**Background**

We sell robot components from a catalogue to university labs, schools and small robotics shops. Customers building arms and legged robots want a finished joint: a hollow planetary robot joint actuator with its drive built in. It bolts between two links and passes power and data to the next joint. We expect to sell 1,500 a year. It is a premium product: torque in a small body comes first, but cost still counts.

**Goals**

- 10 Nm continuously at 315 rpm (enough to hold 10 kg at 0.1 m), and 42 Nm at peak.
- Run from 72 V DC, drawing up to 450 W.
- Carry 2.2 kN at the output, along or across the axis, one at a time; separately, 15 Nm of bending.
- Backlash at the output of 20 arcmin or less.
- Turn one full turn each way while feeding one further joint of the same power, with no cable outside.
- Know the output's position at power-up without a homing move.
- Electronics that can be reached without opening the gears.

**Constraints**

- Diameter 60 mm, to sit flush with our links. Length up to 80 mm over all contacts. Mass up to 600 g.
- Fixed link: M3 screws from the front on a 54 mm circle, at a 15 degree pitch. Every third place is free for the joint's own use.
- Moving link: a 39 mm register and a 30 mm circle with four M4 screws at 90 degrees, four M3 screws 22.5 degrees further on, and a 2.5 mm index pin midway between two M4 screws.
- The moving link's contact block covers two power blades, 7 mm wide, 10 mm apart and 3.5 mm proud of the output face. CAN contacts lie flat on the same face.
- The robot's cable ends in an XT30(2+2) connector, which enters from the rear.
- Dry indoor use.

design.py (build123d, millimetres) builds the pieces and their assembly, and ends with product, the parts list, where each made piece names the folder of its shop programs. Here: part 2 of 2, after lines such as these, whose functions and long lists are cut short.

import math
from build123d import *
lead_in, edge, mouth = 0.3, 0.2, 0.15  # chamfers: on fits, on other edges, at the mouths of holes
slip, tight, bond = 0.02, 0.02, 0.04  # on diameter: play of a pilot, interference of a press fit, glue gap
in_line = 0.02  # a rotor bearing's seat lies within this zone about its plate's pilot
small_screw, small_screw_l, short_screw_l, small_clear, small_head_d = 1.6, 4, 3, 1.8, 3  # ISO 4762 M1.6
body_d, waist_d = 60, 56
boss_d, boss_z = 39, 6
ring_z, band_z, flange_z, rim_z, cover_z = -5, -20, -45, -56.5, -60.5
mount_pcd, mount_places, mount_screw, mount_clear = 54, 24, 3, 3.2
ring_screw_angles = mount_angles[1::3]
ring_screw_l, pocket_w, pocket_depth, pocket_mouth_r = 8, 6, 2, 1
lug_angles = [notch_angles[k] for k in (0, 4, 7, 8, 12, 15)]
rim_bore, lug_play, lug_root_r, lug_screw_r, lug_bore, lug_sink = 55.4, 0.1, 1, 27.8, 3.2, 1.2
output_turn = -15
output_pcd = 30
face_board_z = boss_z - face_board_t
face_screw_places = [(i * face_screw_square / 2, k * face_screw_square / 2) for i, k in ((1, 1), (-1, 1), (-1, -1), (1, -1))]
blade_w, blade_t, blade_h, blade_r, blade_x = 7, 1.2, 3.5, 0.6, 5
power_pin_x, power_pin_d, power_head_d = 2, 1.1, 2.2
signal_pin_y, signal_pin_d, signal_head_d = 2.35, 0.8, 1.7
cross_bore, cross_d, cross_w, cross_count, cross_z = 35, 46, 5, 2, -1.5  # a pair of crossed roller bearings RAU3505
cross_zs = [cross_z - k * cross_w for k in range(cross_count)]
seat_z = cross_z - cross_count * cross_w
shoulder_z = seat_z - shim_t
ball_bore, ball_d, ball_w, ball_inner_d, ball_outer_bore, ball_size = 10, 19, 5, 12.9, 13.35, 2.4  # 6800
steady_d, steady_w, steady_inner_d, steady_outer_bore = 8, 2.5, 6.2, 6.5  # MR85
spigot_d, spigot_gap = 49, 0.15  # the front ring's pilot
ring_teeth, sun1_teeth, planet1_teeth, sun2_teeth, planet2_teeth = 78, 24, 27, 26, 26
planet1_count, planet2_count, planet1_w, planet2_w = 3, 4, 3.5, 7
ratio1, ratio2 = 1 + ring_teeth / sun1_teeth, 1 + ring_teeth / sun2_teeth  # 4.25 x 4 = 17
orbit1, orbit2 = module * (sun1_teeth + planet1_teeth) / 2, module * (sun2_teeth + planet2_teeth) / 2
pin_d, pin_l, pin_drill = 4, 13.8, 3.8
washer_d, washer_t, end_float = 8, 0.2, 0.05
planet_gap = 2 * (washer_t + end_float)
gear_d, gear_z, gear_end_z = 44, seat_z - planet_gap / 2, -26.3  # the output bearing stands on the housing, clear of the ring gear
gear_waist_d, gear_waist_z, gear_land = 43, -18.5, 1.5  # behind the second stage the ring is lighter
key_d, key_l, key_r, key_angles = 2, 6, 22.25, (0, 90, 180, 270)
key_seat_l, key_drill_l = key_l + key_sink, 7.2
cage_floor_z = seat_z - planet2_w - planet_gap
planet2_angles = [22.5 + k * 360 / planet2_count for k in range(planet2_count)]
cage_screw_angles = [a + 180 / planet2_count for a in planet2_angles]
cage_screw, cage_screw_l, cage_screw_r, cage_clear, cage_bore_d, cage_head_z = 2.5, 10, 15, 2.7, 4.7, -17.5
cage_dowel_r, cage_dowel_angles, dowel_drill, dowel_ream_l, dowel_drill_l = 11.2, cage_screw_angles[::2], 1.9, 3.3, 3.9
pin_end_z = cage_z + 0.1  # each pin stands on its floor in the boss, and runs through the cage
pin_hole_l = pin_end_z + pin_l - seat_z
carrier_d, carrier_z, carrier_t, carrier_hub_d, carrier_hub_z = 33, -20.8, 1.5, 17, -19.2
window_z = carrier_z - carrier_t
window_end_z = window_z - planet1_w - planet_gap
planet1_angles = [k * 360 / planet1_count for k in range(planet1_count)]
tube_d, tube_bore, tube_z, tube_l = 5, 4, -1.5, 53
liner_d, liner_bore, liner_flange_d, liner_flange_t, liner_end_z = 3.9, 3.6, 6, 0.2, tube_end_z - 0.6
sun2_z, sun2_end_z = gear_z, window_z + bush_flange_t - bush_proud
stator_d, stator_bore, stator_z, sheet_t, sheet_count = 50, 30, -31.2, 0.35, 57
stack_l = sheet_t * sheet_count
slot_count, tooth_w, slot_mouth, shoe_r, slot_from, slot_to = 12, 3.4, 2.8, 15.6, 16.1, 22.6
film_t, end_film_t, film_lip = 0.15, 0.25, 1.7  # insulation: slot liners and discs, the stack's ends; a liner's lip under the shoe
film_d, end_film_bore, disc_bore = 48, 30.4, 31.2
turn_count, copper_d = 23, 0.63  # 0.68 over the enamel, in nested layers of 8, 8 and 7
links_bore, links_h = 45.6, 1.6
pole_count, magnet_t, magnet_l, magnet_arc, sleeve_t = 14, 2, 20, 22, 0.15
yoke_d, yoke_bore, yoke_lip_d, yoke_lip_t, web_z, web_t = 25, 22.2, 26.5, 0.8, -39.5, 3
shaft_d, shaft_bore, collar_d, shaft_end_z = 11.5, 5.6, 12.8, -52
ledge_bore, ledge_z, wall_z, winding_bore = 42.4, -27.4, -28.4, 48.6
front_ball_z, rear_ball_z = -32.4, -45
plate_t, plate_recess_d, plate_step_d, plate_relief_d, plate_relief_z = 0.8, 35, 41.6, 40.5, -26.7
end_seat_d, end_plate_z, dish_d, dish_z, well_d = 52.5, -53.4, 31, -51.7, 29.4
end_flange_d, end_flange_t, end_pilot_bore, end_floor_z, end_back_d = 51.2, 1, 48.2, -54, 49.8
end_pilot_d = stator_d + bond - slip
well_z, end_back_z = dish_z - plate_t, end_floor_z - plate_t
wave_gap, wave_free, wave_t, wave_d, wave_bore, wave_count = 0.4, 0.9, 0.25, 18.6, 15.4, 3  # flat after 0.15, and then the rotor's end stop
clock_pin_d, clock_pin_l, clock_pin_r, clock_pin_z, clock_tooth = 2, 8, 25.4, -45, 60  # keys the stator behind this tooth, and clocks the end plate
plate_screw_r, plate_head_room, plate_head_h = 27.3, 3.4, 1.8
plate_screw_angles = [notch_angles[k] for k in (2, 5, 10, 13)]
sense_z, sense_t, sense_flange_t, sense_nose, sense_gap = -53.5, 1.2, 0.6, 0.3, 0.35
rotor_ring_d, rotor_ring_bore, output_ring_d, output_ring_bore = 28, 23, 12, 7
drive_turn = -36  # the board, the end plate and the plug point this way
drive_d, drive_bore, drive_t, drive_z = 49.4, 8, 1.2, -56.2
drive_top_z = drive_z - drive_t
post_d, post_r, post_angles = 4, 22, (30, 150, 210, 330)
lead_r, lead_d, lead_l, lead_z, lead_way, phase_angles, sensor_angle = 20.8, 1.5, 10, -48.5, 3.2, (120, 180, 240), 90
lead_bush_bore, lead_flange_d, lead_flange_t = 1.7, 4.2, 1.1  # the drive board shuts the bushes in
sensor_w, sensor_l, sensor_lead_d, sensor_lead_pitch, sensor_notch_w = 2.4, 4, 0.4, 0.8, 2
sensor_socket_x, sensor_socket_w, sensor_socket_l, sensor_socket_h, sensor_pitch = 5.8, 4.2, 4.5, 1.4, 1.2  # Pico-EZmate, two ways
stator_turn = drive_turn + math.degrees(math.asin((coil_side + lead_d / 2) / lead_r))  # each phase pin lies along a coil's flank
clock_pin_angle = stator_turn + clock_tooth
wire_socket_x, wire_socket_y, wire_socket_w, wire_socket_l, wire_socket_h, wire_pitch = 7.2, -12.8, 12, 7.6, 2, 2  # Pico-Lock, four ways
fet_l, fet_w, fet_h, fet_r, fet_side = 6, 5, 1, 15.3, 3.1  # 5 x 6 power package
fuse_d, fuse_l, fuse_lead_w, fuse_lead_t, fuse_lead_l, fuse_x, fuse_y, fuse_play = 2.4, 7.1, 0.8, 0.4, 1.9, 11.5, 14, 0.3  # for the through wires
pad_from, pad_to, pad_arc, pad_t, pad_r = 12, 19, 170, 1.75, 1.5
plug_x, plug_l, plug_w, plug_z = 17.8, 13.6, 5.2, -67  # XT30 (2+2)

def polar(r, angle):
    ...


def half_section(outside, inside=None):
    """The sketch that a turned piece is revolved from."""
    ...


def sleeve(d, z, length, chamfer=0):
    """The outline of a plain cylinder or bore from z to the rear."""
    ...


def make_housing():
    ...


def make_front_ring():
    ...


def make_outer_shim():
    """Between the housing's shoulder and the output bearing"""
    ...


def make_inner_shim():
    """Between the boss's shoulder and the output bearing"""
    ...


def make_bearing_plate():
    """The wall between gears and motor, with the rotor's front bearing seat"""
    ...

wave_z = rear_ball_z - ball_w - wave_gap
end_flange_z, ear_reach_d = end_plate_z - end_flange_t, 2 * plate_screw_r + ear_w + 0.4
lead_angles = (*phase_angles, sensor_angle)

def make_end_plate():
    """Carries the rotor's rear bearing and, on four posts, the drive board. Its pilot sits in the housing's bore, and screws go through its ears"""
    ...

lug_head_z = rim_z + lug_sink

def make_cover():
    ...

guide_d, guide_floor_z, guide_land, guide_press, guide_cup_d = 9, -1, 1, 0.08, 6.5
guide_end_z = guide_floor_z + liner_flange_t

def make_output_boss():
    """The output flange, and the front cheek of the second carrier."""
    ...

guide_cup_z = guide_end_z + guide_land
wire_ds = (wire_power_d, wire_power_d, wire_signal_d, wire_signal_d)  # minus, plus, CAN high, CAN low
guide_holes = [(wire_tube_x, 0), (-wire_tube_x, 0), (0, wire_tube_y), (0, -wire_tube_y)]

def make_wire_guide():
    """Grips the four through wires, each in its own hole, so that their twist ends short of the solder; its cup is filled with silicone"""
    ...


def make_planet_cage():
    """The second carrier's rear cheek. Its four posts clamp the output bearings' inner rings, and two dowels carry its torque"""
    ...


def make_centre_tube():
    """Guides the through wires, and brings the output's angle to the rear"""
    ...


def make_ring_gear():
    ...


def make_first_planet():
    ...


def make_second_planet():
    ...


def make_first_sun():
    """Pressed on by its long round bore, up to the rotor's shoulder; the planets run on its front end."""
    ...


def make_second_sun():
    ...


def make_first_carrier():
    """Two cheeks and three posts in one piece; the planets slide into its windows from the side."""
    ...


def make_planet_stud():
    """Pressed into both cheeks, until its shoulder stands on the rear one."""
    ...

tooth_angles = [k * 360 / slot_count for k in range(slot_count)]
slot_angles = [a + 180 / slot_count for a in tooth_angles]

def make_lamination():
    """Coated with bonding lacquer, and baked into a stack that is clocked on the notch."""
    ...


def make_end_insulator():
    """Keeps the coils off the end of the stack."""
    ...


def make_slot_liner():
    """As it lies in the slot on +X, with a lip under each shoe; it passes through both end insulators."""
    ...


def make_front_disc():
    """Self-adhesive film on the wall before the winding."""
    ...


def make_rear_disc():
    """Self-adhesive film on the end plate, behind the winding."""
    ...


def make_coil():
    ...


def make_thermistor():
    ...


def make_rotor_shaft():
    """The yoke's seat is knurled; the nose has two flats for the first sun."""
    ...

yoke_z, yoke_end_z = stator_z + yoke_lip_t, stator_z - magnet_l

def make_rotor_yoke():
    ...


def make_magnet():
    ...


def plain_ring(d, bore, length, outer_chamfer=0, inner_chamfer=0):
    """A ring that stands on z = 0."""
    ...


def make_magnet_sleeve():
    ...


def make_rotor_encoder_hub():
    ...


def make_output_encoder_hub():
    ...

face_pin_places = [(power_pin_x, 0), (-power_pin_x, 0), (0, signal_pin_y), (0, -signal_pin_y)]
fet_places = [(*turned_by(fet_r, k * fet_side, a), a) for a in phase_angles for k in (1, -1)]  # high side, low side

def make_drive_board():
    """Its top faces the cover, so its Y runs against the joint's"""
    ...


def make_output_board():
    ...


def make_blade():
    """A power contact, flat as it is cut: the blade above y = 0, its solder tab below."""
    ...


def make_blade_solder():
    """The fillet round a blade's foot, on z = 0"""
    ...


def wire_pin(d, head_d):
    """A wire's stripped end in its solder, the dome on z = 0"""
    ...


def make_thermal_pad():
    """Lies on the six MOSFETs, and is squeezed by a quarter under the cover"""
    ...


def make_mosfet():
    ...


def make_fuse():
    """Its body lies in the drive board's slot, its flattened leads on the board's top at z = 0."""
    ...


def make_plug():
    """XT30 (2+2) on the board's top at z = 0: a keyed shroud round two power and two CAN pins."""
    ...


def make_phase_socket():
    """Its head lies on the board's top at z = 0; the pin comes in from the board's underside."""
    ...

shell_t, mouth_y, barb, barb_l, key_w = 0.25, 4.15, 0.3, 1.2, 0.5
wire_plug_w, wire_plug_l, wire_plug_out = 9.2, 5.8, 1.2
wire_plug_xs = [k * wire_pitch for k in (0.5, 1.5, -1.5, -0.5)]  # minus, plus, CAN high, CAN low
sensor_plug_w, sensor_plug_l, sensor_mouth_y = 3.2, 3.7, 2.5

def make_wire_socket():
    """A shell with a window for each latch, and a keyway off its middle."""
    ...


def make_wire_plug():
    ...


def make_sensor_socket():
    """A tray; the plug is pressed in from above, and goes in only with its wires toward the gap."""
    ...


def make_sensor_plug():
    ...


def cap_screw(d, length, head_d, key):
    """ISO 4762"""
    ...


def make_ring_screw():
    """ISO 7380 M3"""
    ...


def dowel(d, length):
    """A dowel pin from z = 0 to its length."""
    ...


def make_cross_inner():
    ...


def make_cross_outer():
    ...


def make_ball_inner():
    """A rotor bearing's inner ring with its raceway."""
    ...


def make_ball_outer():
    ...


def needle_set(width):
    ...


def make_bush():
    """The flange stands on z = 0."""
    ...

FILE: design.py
def make_tube_liner():
    """Keeps the through wires off the turning tube; its flange lies under the wire guide"""
    outside = [(liner_flange_d, guide_end_z), (liner_flange_d, guide_floor_z), (liner_d, guide_floor_z), (liner_d, liner_end_z)]
    with BuildPart() as liner:
        revolve(half_section(outside, sleeve(liner_bore, guide_end_z, guide_end_z - liner_end_z)), Axis.Z)
    return liner.part


def make_lead_bush():
    """The flange stands on z = 0."""
    d, length = lead_way + guide_press, plate_t + film_t + edge
    outside = [(lead_flange_d, lead_flange_t), (lead_flange_d, 0), (d, 0), (d, -length, edge)]
    with BuildPart() as bush:
        revolve(half_section(outside, sleeve(lead_bush_bore, lead_flange_t, lead_flange_t + length, lead_in)), Axis.Z)
    return bush.part


def make_wave_washer():
    steps, swing = 12, (wave_free - wave_t) / 2
    with BuildPart() as washer:
        for wave in range(wave_count):
            cuts = [Rot(0, 0, (wave + k / steps) * 360 / wave_count) * Pos((wave_d + wave_bore) / 4, 0, swing * math.cos(2 * math.pi * k / steps))
                    * Plane.XZ.location * Face.make_rect((wave_d - wave_bore) / 2, wave_t) for k in range(steps + 1)]
            loft(cuts)
    return washer.part


# ================================================================ assembly
if __name__ == "__main__":
    JOINT = Plane((0, 0, body_d / 2), x_dir=(0, -1, 0), z_dir=(-1, 0, 0)).location  # the axis lies level, the output toward -x
    FLIP = Rot(180, 0, 0)

    def at(z=0, angle=0, r=0):
        return JOINT * Rot(0, 0, angle) * Pos(r, 0, z)

    def point(z, x=0, y=0, angle=0):
        return list((at(z, angle) * Pos(x, y)).position)

    def heading(angle):
        return list((at(0, angle, 1).position - at().position))

    # Angles at which the teeth mesh
    orbit2_angles = [output_turn + a for a in planet2_angles]
    carrier_turn = 180 / sun2_teeth + ratio2 * orbit2_angles[0]
    orbit1_angles = [carrier_turn + a for a in planet1_angles]
    rotor_turn = ratio1 * carrier_turn
    planet2_z, planet1_z = seat_z - planet_gap / 2, window_z - planet_gap / 2
    washer2_zs, washer1_zs = (seat_z - washer_t, cage_floor_z), (window_z - washer_t, window_end_z)

    first_planet, second_planet, planet_stud, lamination, blade = make_first_planet(), make_second_planet(), make_planet_stud(), make_lamination(), make_blade()
    coil, magnet, mosfet, bush, ring_screw = make_coil(), make_magnet(), make_mosfet(), make_bush(), make_ring_screw()
    first_needles, second_needles, washer = needle_set(planet1_w), needle_set(planet2_w), plain_ring(washer_d, pin_d + 0.05, washer_t)
    ball_inner, ball_outer = make_ball_inner(), make_ball_outer()
    cross_inner, cross_outer = make_cross_inner(), make_cross_outer()
    little_screw, long_screw = cap_screw(small_screw, small_screw_l, small_head_d, 1.5), cap_screw(cage_screw, cage_screw_l, 4.5, 2)
    short_screw, cage_dowel = cap_screw(small_screw, short_screw_l, small_head_d, 1.5), dowel(key_d, key_l)
    ring_dowel, planet_pin, lead_bush = dowel(key_d, key_l), dowel(pin_d, pin_l), make_lead_bush()
    power_pin, signal_pin, blade_solder = wire_pin(power_pin_d, power_head_d), wire_pin(signal_pin_d, signal_head_d), make_blade_solder()
    slot_liner, end_insulator, phase_pin, phase_socket = make_slot_liner(), make_end_insulator(), dowel(lead_d, lead_l), make_phase_socket()
    stack_end_z = stator_z - stack_l
    wire_socket_at = at(drive_top_z, drive_turn) * Pos(wire_socket_x, wire_socket_y)
    sensor_socket_at = at(drive_top_z, drive_turn + sensor_angle, lead_r) * Pos(0, -sensor_socket_x)

    assembly = Compound(children=[
        at() * make_housing(),  # Housing-1
        at() * make_front_ring(),  # Front ring-1
        *[at(-pocket_depth, a, mount_pcd / 2) * ring_screw for a in ring_screw_angles],  # Ring screw
        at(shoulder_z) * make_outer_shim(),  # Outer shim-1
        at(cross_z) * make_inner_shim(),  # Inner shim-1
        *[at(z) * cross_outer for z in cross_zs],  # Output bearing outer ring
        *[at(z) * cross_inner for z in cross_zs],  # Output bearing inner ring
        at(0, output_turn) * make_output_boss(),  # Output boss-1
        at(0, output_turn) * make_planet_cage(),  # Planet cage-1
        *[at(seat_z - key_l / 2, output_turn + a, cage_dowel_r) * cage_dowel for a in cage_dowel_angles],  # Cage dowel
        *[at(cage_head_z, output_turn + a, cage_screw_r) * FLIP * long_screw for a in cage_screw_angles],  # Cage screw
        *[at(pin_end_z, a, orbit2) * planet_pin for a in orbit2_angles],  # Planet pin
        *[at(planet2_z, a, orbit2) * Rot(0, 0, -a * ring_teeth / planet2_teeth) * second_planet for a in orbit2_angles],  # Second planet
        *[at(planet2_z, a, orbit2) * second_needles for a in orbit2_angles],  # Second needle set
        *[at(z, a, orbit2) * washer for z in washer2_zs for a in orbit2_angles],  # Thrust washer
        at() * make_centre_tube(),  # Centre tube-1
        at(0, output_turn) * make_wire_guide(),  # Wire guide-1
        at() * make_tube_liner(),  # Tube liner-1
        at() * make_ring_gear(),  # Ring gear-1
        *[at(shoulder_z - key_seat_l, a, key_r) * ring_dowel for a in key_angles],  # Ring dowel
        at(0, carrier_turn) * make_second_sun(),  # Second sun-1
        at(sun2_z) * bush,  # Sun bush-1
        at(sun2_end_z) * FLIP * bush,  # Sun bush-2
        at(0, carrier_turn) * make_first_carrier(),  # First carrier-1
        *[at(carrier_z, a, orbit1) * planet_stud for a in orbit1_angles],  # Planet stud
        *[at(planet1_z, a, orbit1) * Rot(0, 0, -a * ring_teeth / planet1_teeth) * first_planet for a in orbit1_angles],  # First planet
        *[at(planet1_z, a, orbit1) * first_needles for a in orbit1_angles],  # First needle set
        *[at(z, a, orbit1) * washer for z in washer1_zs for a in orbit1_angles],  # Thrust washer
        at(0, rotor_turn) * make_first_sun(),  # First sun-1
        at() * make_bearing_plate(),  # Bearing plate-1
        at(0, rotor_turn) * make_rotor_shaft(),  # Rotor shaft-1
        at() * make_rotor_yoke(),  # Rotor yoke-1
        *[at(stator_z, k * 360 / pole_count) * magnet for k in range(pole_count)],  # Magnet
        at(yoke_end_z) * make_magnet_sleeve(),  # Magnet sleeve-1
        *[at(z - ball_w) * ball_inner for z in (front_ball_z, rear_ball_z)],  # Rotor bearing inner ring
        *[at(z - ball_w) * ball_outer for z in (front_ball_z, rear_ball_z)],  # Rotor bearing outer ring
        *[at(stator_z - (k + 1) * sheet_t, stator_turn) * lamination for k in range(sheet_count)],  # Stator lamination
        *[at(z, stator_turn) * end_insulator for z in (stator_z, stack_end_z - end_film_t)],  # End insulator
        *[at(stack_end_z - end_film_t, stator_turn + a) * slot_liner for a in slot_angles],  # Slot liner
        *[at(stator_z - stack_l / 2, stator_turn + a) * coil for a in tooth_angles],  # Stator coil
        at(stator_z + end_film_t) * plain_ring(film_d, links_bore, links_h, lead_in, lead_in),  # Coil links-1
        *[at(lead_z - lead_l, drive_turn + a, lead_r) * phase_pin for a in phase_angles],  # Phase pin
        at(lead_z, drive_turn + sensor_angle, lead_r) * Rot(0, 0, stator_turn - drive_turn) * make_thermistor(),  # Thermistor-1
        at(wall_z - film_t) * make_front_disc(),  # Front insulating disc-1
        at(end_floor_z, drive_turn) * make_rear_disc(),  # Rear insulating disc-1
        at(wave_z + wave_gap / 2) * make_wave_washer(),  # Wave washer-1
        at(0, drive_turn) * make_end_plate(),  # End plate-1
        *[at(end_back_z, drive_turn + a, lead_r) * FLIP * lead_bush for a in lead_angles],  # Lead bush
        at(clock_pin_z - clock_pin_l, clock_pin_angle, clock_pin_r) * dowel(clock_pin_d, clock_pin_l),  # Plate dowel-1
        *[at(end_flange_z, a, plate_screw_r) * FLIP * little_screw for a in plate_screw_angles],  # End plate screw
        at(shaft_end_z) * plain_ring(steady_inner_d, tube_d, steady_w, 0, edge / 2),  # Tube bearing inner ring-1
        at(shaft_end_z) * plain_ring(steady_d, steady_outer_bore, steady_w, edge),  # Tube bearing outer ring-1
        at() * make_rotor_encoder_hub(),  # Rotor encoder hub-1
        at(sense_z - sense_t) * plain_ring(rotor_ring_d, rotor_ring_bore, sense_t, 0, edge),  # Rotor encoder magnet-1
        at() * make_output_encoder_hub(),  # Output encoder hub-1
        at(sense_z - sense_t) * plain_ring(output_ring_d, output_ring_bore, sense_t, 0, edge),  # Output encoder magnet-1
        at(drive_z, drive_turn) * FLIP * make_drive_board(),  # Drive board-1
        *[at(drive_top_z, drive_turn) * Pos(x, y) * Rot(0, 0, a) * mosfet for x, y, a in fet_places],  # MOSFET
        at(drive_top_z, drive_turn) * Pos(fuse_x, fuse_y) * make_fuse(),  # Fuse-1
        at(drive_top_z, drive_turn) * make_plug(),  # Plug-1
        *[at(drive_top_z, drive_turn + a, lead_r) * phase_socket for a in phase_angles],  # Phase socket
        wire_socket_at * make_wire_socket(),  # Wire socket-1
        wire_socket_at * make_wire_plug(),  # Wire plug-1
        sensor_socket_at * make_sensor_socket(),  # Thermistor socket-1
        sensor_socket_at * make_sensor_plug(),  # Thermistor plug-1
        *[at(drive_top_z, drive_turn + a, post_r) * FLIP * short_screw for a in post_angles],  # Drive board screw
        at(drive_top_z - fet_h - pad_t, drive_turn + phase_angles[1]) * make_thermal_pad(),  # Thermal pad-1
        at() * make_cover(),  # Rear cover-1
        *[at(lug_head_z, a, lug_screw_r) * FLIP * little_screw for a in lug_angles],  # Cover screw
        at(face_board_z, output_turn) * make_output_board(),  # Output board-1
        *[at(boss_z, output_turn, x - blade_t / 2) * Plane.YZ.location * blade for x in (blade_x, -blade_x)],  # Power blade
        *[at(boss_z, output_turn, x) * blade_solder for x in (blade_x, -blade_x)],  # Blade solder
        *[at(boss_z, output_turn) * Pos(x, y) * power_pin for x, y in face_pin_places[:2]],  # Power wire end
        *[at(boss_z, output_turn) * Pos(x, y) * signal_pin for x, y in face_pin_places[2:]],  # Signal wire end
        *[at(boss_z, output_turn) * Pos(x, y) * little_screw for x, y in face_screw_places],  # Output board screw
    ])

    FRONT, REAR = [-1, 0, 0], [1, 0, 0]
    BLACK = "black anodised"

    def copies(name, count, first=1):
        return [f"{name}-{k}" for k in range(first, first + count)]

    def put(names, side, travel=20):
        return {"put": [names] if isinstance(names, str) else names, "from": side, "travel": travel}

    def made(folder, material, finish):
        return {"folder": folder, "material": material, "finish": finish}

    def fit(d, z, size, **more):
        """The tolerance of a round face about the joint's axis."""
        return {"at": [0, 0, z], "d": d, "size": size, **more}

    def bearing(name, k=1):
        return [f"{name} inner ring-{k}", f"{name} outer ring-{k}"]

    sheets, coils, magnets, fets = copies("Stator lamination", sheet_count), copies("Stator coil", slot_count), copies("Magnet", pole_count), copies("MOSFET", len(fet_places))
    planets1, planets2 = copies("First planet", planet1_count), copies("Second planet", planet2_count)
    needles1, needles2 = copies("First needle set", planet1_count), copies("Second needle set", planet2_count)
    washers2, washers1 = copies("Thrust washer", 2 * planet2_count), copies("Thrust washer", 2 * planet1_count, 2 * planet2_count + 1)
    pins, studs, dowels = copies("Planet pin", planet2_count), copies("Planet stud", planet1_count), copies("Ring dowel", len(key_angles))
    blades, wire_ends, lead_bushes = copies("Power blade", 2), copies("Power wire end", 2) + copies("Signal wire end", 2), copies("Lead bush", len(lead_angles))
    cage_dowels, fillets = copies("Cage dowel", len(cage_dowel_angles)), copies("Blade solder", 2)
    slot_liners, phase_pins, phase_sockets = copies("Slot liner", slot_count), copies("Phase pin", len(phase_angles)), copies("Phase socket", len(phase_angles))
    cage_screws, face_screws = copies("Cage screw", planet2_count), copies("Output board screw", len(face_screw_places))

    def through_wire(k, finish, start, leaves, loop_r):
        """From its solder joint through the guide and the centre tube, where it twists, and in a loop over the drive board to its plug."""
        bend_r, z = 3.2 * wire_ds[k], drive_top_z - wire_socket_h / 2
        flat = Vector(start) + Vector(polar(bend_r, leaves))
        centre = flat + Vector(polar(loop_r, leaves - 90))
        loop = [(centre + Vector(polar(loop_r, a + 90)), a) for a in (leaves, 0, -90)]
        end = Vector(wire_socket_x + wire_plug_xs[k], wire_socket_y + mouth_y + wire_plug_out)
        return {"d": wire_ds[k], "finish": finish, "through": [
            ["output", point(face_board_z, *face_pin_places[k], output_turn), REAR], ["output", point(guide_cup_z, *guide_holes[k], output_turn), REAR],
            ["output", point(guide_end_z, *guide_holes[k], output_turn), REAR], ["housing", point(z + bend_r, *start, drive_turn), REAR],
            *[["housing", point(z, p.X, p.Y, drive_turn), heading(drive_turn + a)] for p, a in (*loop, (end, -90))]]}

    def sensor_lead(side):
        """From the thermistor through its bush and the board's notch to its plug."""
        turn, bend_r, z = drive_turn + sensor_angle, 4 * sensor_lead_d, drive_top_z - (sensor_socket_h + shell_t) / 2
        x, end_y = lead_r + side * sensor_lead_pitch / 2, sensor_mouth_y - (sensor_socket_l - sensor_plug_l) / 2 - sensor_socket_x
        return {"d": sensor_lead_d, "finish": "white plastic", "through": [
            ["housing", point(lead_z - sensor_l, x, 0, turn), REAR], ["housing", point(z + bend_r, x, 0, turn), REAR],
            ["housing", point(z, x, -bend_r, turn), heading(turn - 90)], ["housing", point(z, lead_r + side * sensor_pitch / 2, end_y, turn), heading(turn - 90)]]}

    def coil_at(angle):
        return coils[tooth_angles.index(angle)]

    def slide_in(k):
        """A first planet with its needles and washers goes into its window from the side."""
        side = heading(orbit1_angles[k])
        return [{"group": f"planet {k + 1}", "steps": [{"put": [planets1[k]]}, put(needles1[k], REAR)]},
                put(f"@planet {k + 1}", side), put(washers1[k::planet1_count], side)]

    product = {
        "name": "Hollow planetary robot joint actuator, 60 mm, 17:1",
        "yearly": 1500,
        "pieces": {
            "Housing": made("housing", "aluminium 6061-T6", BLACK),
            "Front ring": made("front_ring", "aluminium 6061-T6", BLACK),
            "Rear cover": made("rear_cover", "aluminium 6061-T6", BLACK),
            "Output boss": made("output_boss", "aluminium 7075-T6", BLACK),
            "Planet cage": made("planet_cage", "aluminium 7075-T6", "aluminium"),
            "Bearing plate": made("bearing_plate", "aluminium 6061-T6", BLACK),
            "End plate": made("end_plate", "aluminium 6061-T6", BLACK),
            "Centre tube": made("centre_tube", "stainless steel 304", "stainless steel"),
            "Wire guide": made("wire_guide", "acetal (POM)", "white plastic"),
            "Ring gear": made("ring_gear", "alloy steel 42CrMo4", "steel"),
            "First sun": made("first_sun", "case-hardening steel 16MnCr5", "steel"),
            "Second sun": made("second_sun", "case-hardening steel 16MnCr5", "steel"),
            "First planet": made("first_planet", "case-hardening steel 16MnCr5", "steel"),
            "Second planet": made("second_planet", "case-hardening steel 16MnCr5", "steel"),
            "First carrier": made("first_carrier", "alloy steel 42CrMo4", "steel"),
            "Planet stud": made("planet_stud", "bearing steel 100Cr6", "steel"),
            "Stator lamination": made("stator_lamination", "electrical steel M270-35A", "steel"),
            "End insulator": made("end_insulator", "PET", "white plastic"),
            "Front insulating disc": made("front_disc", "PET", "white plastic"),
            "Rear insulating disc": made("rear_disc", "PET", "white plastic"),
            "Outer shim": made("outer_shim", "stainless spring steel 301", "stainless steel"),
            "Inner shim": made("inner_shim", "stainless spring steel 301", "stainless steel"),
            "Rotor shaft": made("rotor_shaft", "alloy steel 42CrMo4", "steel"),
            "Rotor yoke": made("rotor_yoke", "free-cutting steel 11SMnPb30", "steel"),
            "Rotor encoder hub": made("rotor_encoder_hub", "aluminium 6061-T6", "aluminium"),
            "Output encoder hub": made("output_encoder_hub", "aluminium 6061-T6", "aluminium"),
            "Drive board": made("drive_board", "FR4", "black plastic"),
            "Output board": made("output_board", "FR4", "black plastic"),
            "Power blade": made("power_blade", "brass C260", "gold"),
            "Thermal pad": made("thermal_pad", "silicone", "#7fa6c9 rubber"),
            "Output bearing outer ring": {"bought": "crossed roller bearing RAU3505, 35 x 46 x 5", "material": "bearing steel 100Cr6", "finish": "steel", "grams": 13},
            "Output bearing inner ring": {"bought": "crossed roller bearing RAU3505, 35 x 46 x 5", "material": "bearing steel 100Cr6", "finish": "steel", "grams": 10},
            "Rotor bearing inner ring": {"bought": "BEARING 6800", "grams": 1.8},
            "Rotor bearing outer ring": {"bought": "BEARING 6800", "grams": 3.6},
            "Tube bearing inner ring": {"bought": "ball bearing MR85ZZ, 5 x 8 x 2.5", "material": "bearing steel 100Cr6", "finish": "steel", "grams": 0.15},
            "Tube bearing outer ring": {"bought": "ball bearing MR85ZZ, 5 x 8 x 2.5", "material": "bearing steel 100Cr6", "finish": "steel", "grams": 0.25},
            "First needle set": {"bought": "needle roller bearing cage 4 x 7 x 3.5", "finish": "steel", "grams": 0.3},  # the K4x7 section, made shorter to order
            "Second needle set": {"bought": "needle roller bearing cage K4x7x7", "finish": "steel", "grams": 0.5},
            "Thrust washer": {"bought": "hardened shim washer DIN 988 4 x 8 x 0.2", "material": "spring steel", "finish": "steel"},
            "Planet pin": {"bought": f"hardened and ground pin DIN 5402-3 {pin_d} x {pin_l}", "material": "bearing steel 100Cr6", "finish": "steel"},  # grade G2, sorted 0 to -0.002
            "Cage dowel": {"bought": f"hardened dowel pin ISO 8734 {key_d} x {key_l}", "material": "bearing steel 100Cr6", "finish": "steel"},
            "Sun bush": {"bought": "plastic flange bush GFM-0506-04, 5 x 6 x 4", "material": "PA6-GF30", "finish": "dark grey plastic", "grams": 0.1},
            "Tube liner": {"bought": "PTFE tube 3.9 x 3.6, one end flanged", "material": "PTFE", "finish": "white plastic", "grams": 0.2},
            "Lead bush": {"bought": "nylon insulating shoulder bush M1.6", "material": "PA6", "finish": "white plastic", "grams": 0.01},
            "Wave washer": {"bought": "wave spring washer for a 19 mm bearing seat, 20 N", "material": "spring steel", "finish": "blackened steel", "flexible": True},
            "Ring dowel": {"bought": f"ISO2338 {key_d}x{key_l}"},
            "Plate dowel": {"bought": f"ISO2338 {clock_pin_d}x{clock_pin_l}"},
            "Ring screw": {"bought": f"ISO7380 M{mount_screw}x{ring_screw_l}", "finish": "blackened steel"},
            "Cage screw": {"bought": f"ISO4762 M{cage_screw}x{cage_screw_l}", "finish": "blackened steel"},
            **{name: {"bought": f"ISO4762 M{small_screw}x{small_screw_l}", "finish": "blackened steel"} for name in ("Cover screw", "End plate screw", "Output board screw")},
            "Drive board screw": {"bought": f"ISO4762 M{small_screw}x{short_screw_l}", "finish": "blackened steel"},
            "Stator coil": {"bought": f"motor winding, {turn_count} turns of {copper_d} mm enamelled copper wire, class H", "material": "copper", "finish": "copper", "grams": 3.5},  # the wire is bought, the coil wound on its tooth
            "Slot liner": {"bought": f"aramid paper slot liner {film_t}, class H, creased and cut to length", "material": "card", "finish": "#e8dfc4 plastic", "grams": 0.06},
            "Coil links": {"bought": "motor winding wire in glass sleeving", "material": "copper", "finish": "copper", "grams": 1.3},
            "Phase pin": {"bought": f"gold-plated contact pin {lead_d} x {lead_l}", "material": "brass C360", "finish": "gold"},
            "Phase socket": {"bought": f"pin socket for {lead_d} mm pins, entered from below, 20 A, 40 A peak", "material": "brass C360", "finish": "gold"},
            "Wire socket": {"bought": "connector socket Molex Pico-Lock 2.0, 4 ways, 6.5 A", "finish": "black plastic", "grams": 0.2},
            "Wire plug": {"bought": "connector plug Molex Pico-Lock 2.0, 4 ways, 6.5 A", "finish": "black plastic", "grams": 0.15},
            "Thermistor socket": {"bought": "connector socket Molex Pico-EZmate 1.2, 2 ways", "finish": "black plastic", "grams": 0.03},
            "Thermistor plug": {"bought": "connector plug Molex Pico-EZmate 1.2, 2 ways", "finish": "black plastic", "grams": 0.02},
            "Thermistor": {"bought": "NTC thermistor 10k", "finish": "black plastic", "grams": 0.05},
            "Magnet": {"bought": "arc magnet N48SH, 2 x 20", "material": "NdFeB", "finish": "nickel", "grams": 1.5},
            "Magnet sleeve": {"bought": "carbon fibre tube 29 x 0.15", "material": "carbon fibre", "finish": "#303030 plastic", "grams": 0.45},
            "Rotor encoder magnet": {"bought": f"bonded ring magnet {rotor_ring_d} x {rotor_ring_bore} x {sense_t}, {pole_count} poles on its face, Br 0.68 T", "material": "NdFeB", "finish": "#505050 plastic", "grams": 1.4},
            "Output encoder magnet": {"bought": f"ring magnet N35SH {output_ring_d} x {output_ring_bore} x {sense_t}, diametral, Br 1.2 T", "material": "NdFeB", "finish": "nickel", "grams": 0.65},
            "MOSFET": {"bought": "MOSFET BSC040N10NS5, 100 V 4 mOhm", "finish": "black plastic", "grams": 0.1},
            "Fuse": {"bought": f"axial fuse 10 A, 125 V DC, {fuse_d} x {fuse_l}", "finish": "dark grey plastic", "grams": 0.2},
            "Plug": {"bought": "connector XT30(2+2), 15 A, 30 A peak, with two CAN pins", "finish": "#38383a plastic", "grams": 1.6},
            "Blade solder": {"bought": "solder SAC305", "finish": "tin", "grams": 0.02},
            "Power wire end": {"bought": "tinned end of a 0.5 mm2 wire, soldered", "material": "copper", "finish": "tin"},
            "Signal wire end": {"bought": "tinned end of a 0.14 mm2 wire, soldered", "material": "copper", "finish": "tin"},
        },
        "bodies": {
            "housing": ["Housing-1"],
            "output": ["Output boss-1", "Planet cage-1", *copies("Output bearing inner ring", cross_count), "Centre tube-1", "Wire guide-1", "Tube liner-1", "Tube bearing inner ring-1", "Output encoder hub-1", "Output encoder magnet-1",
                       "Inner shim-1", "Output board-1", *cage_screws, *cage_dowels, *pins, *washers2, *blades, *fillets, *wire_ends, *face_screws],
            "first carrier": ["First carrier-1", "Second sun-1", *copies("Sun bush", 2), *studs, *washers1],
            "rotor": ["Rotor shaft-1", "Rotor yoke-1", "Magnet sleeve-1", "First sun-1", *magnets, *copies("Rotor bearing inner ring", 2), "Tube bearing outer ring-1",
                      "Rotor encoder hub-1", "Rotor encoder magnet-1"],
            **{gear.lower(): [gear, needles] for gear, needles in zip(planets1 + planets2, needles1 + needles2)},
        },
        "joins": [  # every screw is set with thread locker
            ["Bearing plate-1", "Housing-1", "glue"], *[["Ring gear-1", other, "glue"] for other in ("Housing-1", *dowels)],  # retaining compound; the dowels carry the torque
            *[[sheet, "Housing-1", "glue"] for sheet in sheets],  # the plate dowel carries the torque
            # Varnish binds the winding and its insulation to the whole stack, and a lacquer the sheets to each other
            ["End insulator-1", sheets[0], "glue"], ["End insulator-2", sheets[-1], "glue"], *[[liner, sheets[-1], "glue"] for liner in slot_liners],
            *[[c, "End insulator-2", "glue"] for c in coils], ["Coil links-1", "End insulator-1", "glue"],
            ["Thermistor-1", coil_at(sensor_angle), "glue"],
            *[[pin, coil_at(a), "solder"] for pin, a in zip(phase_pins, phase_angles)],  # and held in a jig while the varnish cures
            ["Front insulating disc-1", "Bearing plate-1", "glue"], ["Rear insulating disc-1", "End plate-1", "glue"],
            ["Plate dowel-1", "Housing-1", "press"],  # an m6 pin in its nominal hole
            ["Thermal pad-1", "Rear cover-1", "glue"],  # the pad is self-adhesive
            ["Rotor yoke-1", "Rotor shaft-1", "press"], ["Tube bearing outer ring-1", "Rotor shaft-1", "press"],
            ["First sun-1", "Rotor shaft-1", "press"],
            *[[ring, "Rotor shaft-1", "press"] for ring in copies("Rotor bearing inner ring", 2)],
            *[[m, "Rotor yoke-1", "glue"] for m in magnets], *[["Magnet sleeve-1", m, "glue"] for m in magnets],
            ["Rotor encoder hub-1", "Rotor shaft-1", "glue"], ["Rotor encoder magnet-1", "Rotor encoder hub-1", "glue"],  # both hubs come off warm, for service
            ["Output encoder hub-1", "Centre tube-1", "glue"], ["Output encoder magnet-1", "Output encoder hub-1", "glue"],
            ["Centre tube-1", "Output boss-1", "press"], *[[pin, "Output boss-1", "press"] for pin in pins],
            ["Wire guide-1", "Output boss-1", "press"], *[[b, "End plate-1", "press"] for b in lead_bushes],
            ["Second sun-1", "First carrier-1", "press"], *[[stud, "First carrier-1", "press"] for stud in studs],
            *[[b, "Second sun-1", "press"] for b in copies("Sun bush", 2)],
            *[[part, "Drive board-1", "solder"] for part in (*fets, "Fuse-1", "Plug-1", *phase_sockets, "Wire socket-1", "Thermistor socket-1")],
            ["Wire plug-1", "Wire socket-1", "snap"], ["Thermistor plug-1", "Thermistor socket-1", "press"],
            *[[part, "Output board-1", "solder"] for part in (*blades, *fillets, *wire_ends)],
        ],
        "joints": [  # the output has no stop: the controller keeps it within a turn each way for the through wires
            {"name": "output", "type": "hinge", "on": "housing", "moves": "output", "at": point((cross_z + seat_z) / 2), "axis": FRONT, "range": [-360, 360]},
            {"name": "first carrier", "type": "hinge", "on": "output", "moves": "first carrier", "at": point(carrier_hub_z), "axis": FRONT},
            {"name": "rotor", "type": "hinge", "on": "housing", "moves": "rotor", "at": point(web_z), "axis": FRONT},
            *[{"name": gear.lower(), "type": "hinge", "on": "output", "moves": gear.lower(), "at": point(planet2_z - planet2_w / 2, orbit2, 0, a), "axis": FRONT}
              for gear, a in zip(planets2, orbit2_angles)],
            *[{"name": gear.lower(), "type": "hinge", "on": "first carrier", "moves": gear.lower(), "at": point(planet1_z - planet1_w / 2, orbit1, 0, a), "axis": FRONT}
              for gear, a in zip(planets1, orbit1_angles)],
        ],
        "couples": [
            *[{"follows": gear.lower(), "drive": "output", "ratio": -ring_teeth / planet2_teeth, "between": [gear, "Ring gear-1"]} for gear in planets2],
            {"follows": "first carrier", "drive": planets2[0].lower(), "ratio": -planet2_teeth / sun2_teeth, "between": ["Second sun-1", planets2[0]]},
            *[{"follows": gear.lower(), "drive": "output", "ratio": -ratio2 * ring_teeth / planet1_teeth, "between": [gear, "Ring gear-1"]} for gear in planets1],
            {"follows": "rotor", "drive": "output", "ratio": ratio1 * ratio2, "between": ["First sun-1", planets1[0]]},
        ],
        "drives": [{"joint": "output", "by": [coils[0], magnets[0]], "rated": 10, "peak": 42, "speed": 315 * 6, "brake": False}],
        "tools": [{"on": "Output boss-1", "at": point(boss_z), "payload_kg": 10}],

        # Supply rails
        #   VBUS 72 V, 6.25 A rated: from the robot's supply through the plug to the bridge, and by a 10 A fuse, the wire socket and the red and black through wires to the blades
        #   +12V 0.1 A: step-down converter on the drive board, for the gate driver
        #   +3V3 0.1 A: regulator behind it, for the controller, both angle chips, the turn memory and the CAN transceiver
        # Motor: six MOSFETs, 8.8 A rated and 40 A peak, by three pins in sockets on the drive board.
        # Winding thermistor: two leads and a plug to the controller's ADC. Encoders: two chips on the drive board over the magnet rings, on SPI.
        # CAN: from the plug to the transceiver, and by the wire socket and the yellow and blue through wires to the pads of the output board.
        # Turns: the memory keeps the count without power. At power-up the controller takes the turn nearest to it, and asks the host if the output was moved by over 90 degrees.
        # There is no brake or stop button: the robot's supply has the main fuse, the precharge and the bulk capacitor, and its emergency stop opens the 72 V.
        # If the bus then passes 82 V, the controller's comparator shorts the winding through the low side; three clamp diodes hold 6.25 A under 100 V until then.
        # The blades are live, and the next link covers them.
        # The through wires are fine-stranded, in FEP. Their loops hold 7 mm of slack or more: one turn takes 0.6 of it, and three turns 5.
        "cables": [
            through_wire(0, "black plastic", (-0.1, -0.5), 75, 4.1), through_wire(1, "red plastic", (-0.8, 0.7), 72, 4.9),
            through_wire(2, "yellow plastic", (0.8, -1.1), 50, 2.5), through_wire(3, "blue plastic", (1, -0.2), 60, 2.9),
            sensor_lead(1), sensor_lead(-1),
        ],
        "order": [
            {"put": ["Housing-1"]}, put("Bearing plate-1", FRONT, 40), put(dowels, FRONT), put("Ring gear-1", FRONT, 25), put("Front insulating disc-1", REAR, 35), put("Plate dowel-1", REAR),
            {"group": "stator", "steps": [{"put": sheets[:1]}, *[put(sheet, REAR, 5) for sheet in sheets[1:]], put("End insulator-1", FRONT), put("End insulator-2", REAR), put(slot_liners, REAR, 25),
                                          {"put": coils, "in_place": "wound"}, {"put": ["Coil links-1"], "in_place": "wound"}, put(phase_pins, REAR), put("Thermistor-1", REAR)]},
            put("@stator", REAR, 35),
            {"group": "rotor", "steps": [{"put": ["Rotor shaft-1"]}, put("Rotor yoke-1", FRONT, 35), put(magnets, REAR, 25), put("Magnet sleeve-1", REAR, 25),
                                         put(bearing("Rotor bearing"), FRONT), put(bearing("Rotor bearing", 2), REAR), put("First sun-1", FRONT)]},
            put("@rotor", REAR, 40), put("Wave washer-1", REAR),
            {"group": "end plate", "steps": [{"put": ["End plate-1"]}, put("Rear insulating disc-1", FRONT)]},
            put("@end plate", REAR), put(copies("End plate screw", len(plate_screw_angles)), REAR), put(lead_bushes, REAR),
            {"group": "first stage", "steps": [{"put": ["First carrier-1"]}, put("Second sun-1", FRONT), put("Sun bush-1", FRONT), put("Sun bush-2", REAR),
                                               *[step for k in range(planet1_count) for step in slide_in(k)], put(studs, FRONT)]},
            put("@first stage", FRONT, 30), put("Outer shim-1", FRONT),
            {"group": "output", "steps": [{"put": ["Output boss-1"]}, put(pins, REAR), put(cage_dowels, REAR), put("Inner shim-1", REAR), put(bearing("Output bearing"), REAR), put(bearing("Output bearing", 2), REAR),
                                          put(washers2[:planet2_count], REAR), put(needles2, REAR), put(planets2, REAR), put(washers2[planet2_count:], REAR),
                                          put("Planet cage-1", REAR), put(cage_screws, REAR), put("Centre tube-1", REAR, 25)]},
            put("@output", FRONT, 60), put("Tube liner-1", FRONT, 65),
            put("Front ring-1", FRONT), put(copies("Ring screw", len(ring_screw_angles)), FRONT),
            put(bearing("Tube bearing"), REAR), put("Rotor encoder hub-1", REAR), put("Rotor encoder magnet-1", REAR), put("Output encoder hub-1", REAR), put("Output encoder magnet-1", REAR),
            {"group": "drive", "steps": [{"put": ["Drive board-1"]}, put([*fets, "Fuse-1", "Wire socket-1", "Thermistor socket-1"], REAR), put([*phase_sockets, "Plug-1"], REAR)]},
            put("@drive", REAR), put(copies("Drive board screw", len(post_angles)), REAR), put("Thermistor plug-1", REAR),
            # The through wires come with their plug on. They are pushed through the liner, threaded through guide and board in the open, soldered, and drawn back.
            put("Wire guide-1", FRONT),
            {"group": "face board", "steps": [{"put": ["Output board-1"]}, put(blades, FRONT), put(fillets, FRONT), put(wire_ends, FRONT)]},
            put("@face board", FRONT), put(face_screws, FRONT),
            {"put": ["Wire plug-1"], "path": [[4.8 * v for v in heading(drive_turn + 90)], [20 * v for v in REAR]]},
            {"group": "cover", "steps": [{"put": ["Rear cover-1"]}, put("Thermal pad-1", FRONT)]},
            put("@cover", REAR), put(copies("Cover screw", len(lug_angles)), REAR),
        ],
        "show": [{"move": {"output": 90}, "seconds": 1.2}, {"move": {"output": -90}, "seconds": 1.5}, {"move": {"output": 360}, "seconds": 1.8}, {"move": {"output": 0}, "seconds": 1.5}],
        "tolerances": {  # the pilots keep the rotor, the ring gear and the output on one axis; the planet pins hold by their fit alone
            "Housing": {"features": [fit(spigot_d, (ring_z + shoulder_z) / 2, "JS7"), fit(gear_d, gear_end_z, "JS7"), fit(stator_d + bond, dish_z, "JS7")]},
            "Front ring": {"features": [fit(spigot_d - slip, (ring_z + seat_z) / 2, "js7")]},
            "Ring gear": {"features": [fit(gear_d - slip, z, "js7") for z in ((gear_z + gear_waist_z) / 2, gear_end_z + gear_land / 2)]},
            "Bearing plate": {"features": [fit(gear_d - slip, (gear_end_z + ledge_z) / 2, "js7"), fit(ball_d, front_ball_z - ball_w / 2, "H7", position=in_line)]},
            "End plate": {"features": [fit(end_pilot_d, (dish_z + end_plate_z) / 2, "js7"), fit(ball_d, rear_ball_z - ball_w / 2, "H7", position=in_line)]},
            "Output boss": {"features": [{"at": [*polar(orbit2, a), seat_z + pin_hole_l / 2], "size": "H6"} for a in planet2_angles]},
        },
        "stands": False, "mounted": ["Housing-1"], "part_of": "robot limb",
        "spec": {
            "size": [boss_z + blade_h - plug_z, body_d, body_d], "grams": 578, "volts": 72, "watts": 450,
            "mates": [["Housing-1", f"PCD {mount_pcd}"], ["Output boss-1", f"PCD {output_pcd}"]],
            "loads": [{"joint": "output", "newton_metres": 42}, {"on": "Output boss-1", "newtons": 2200, "way": REAR, "at": point(boss_z, output_pcd / 2)},
                      {"on": "Output boss-1", "newtons": 2200, "way": [0, 0, -1], "at": point(boss_z / 2, 0, boss_d / 2)}],
        },
    }
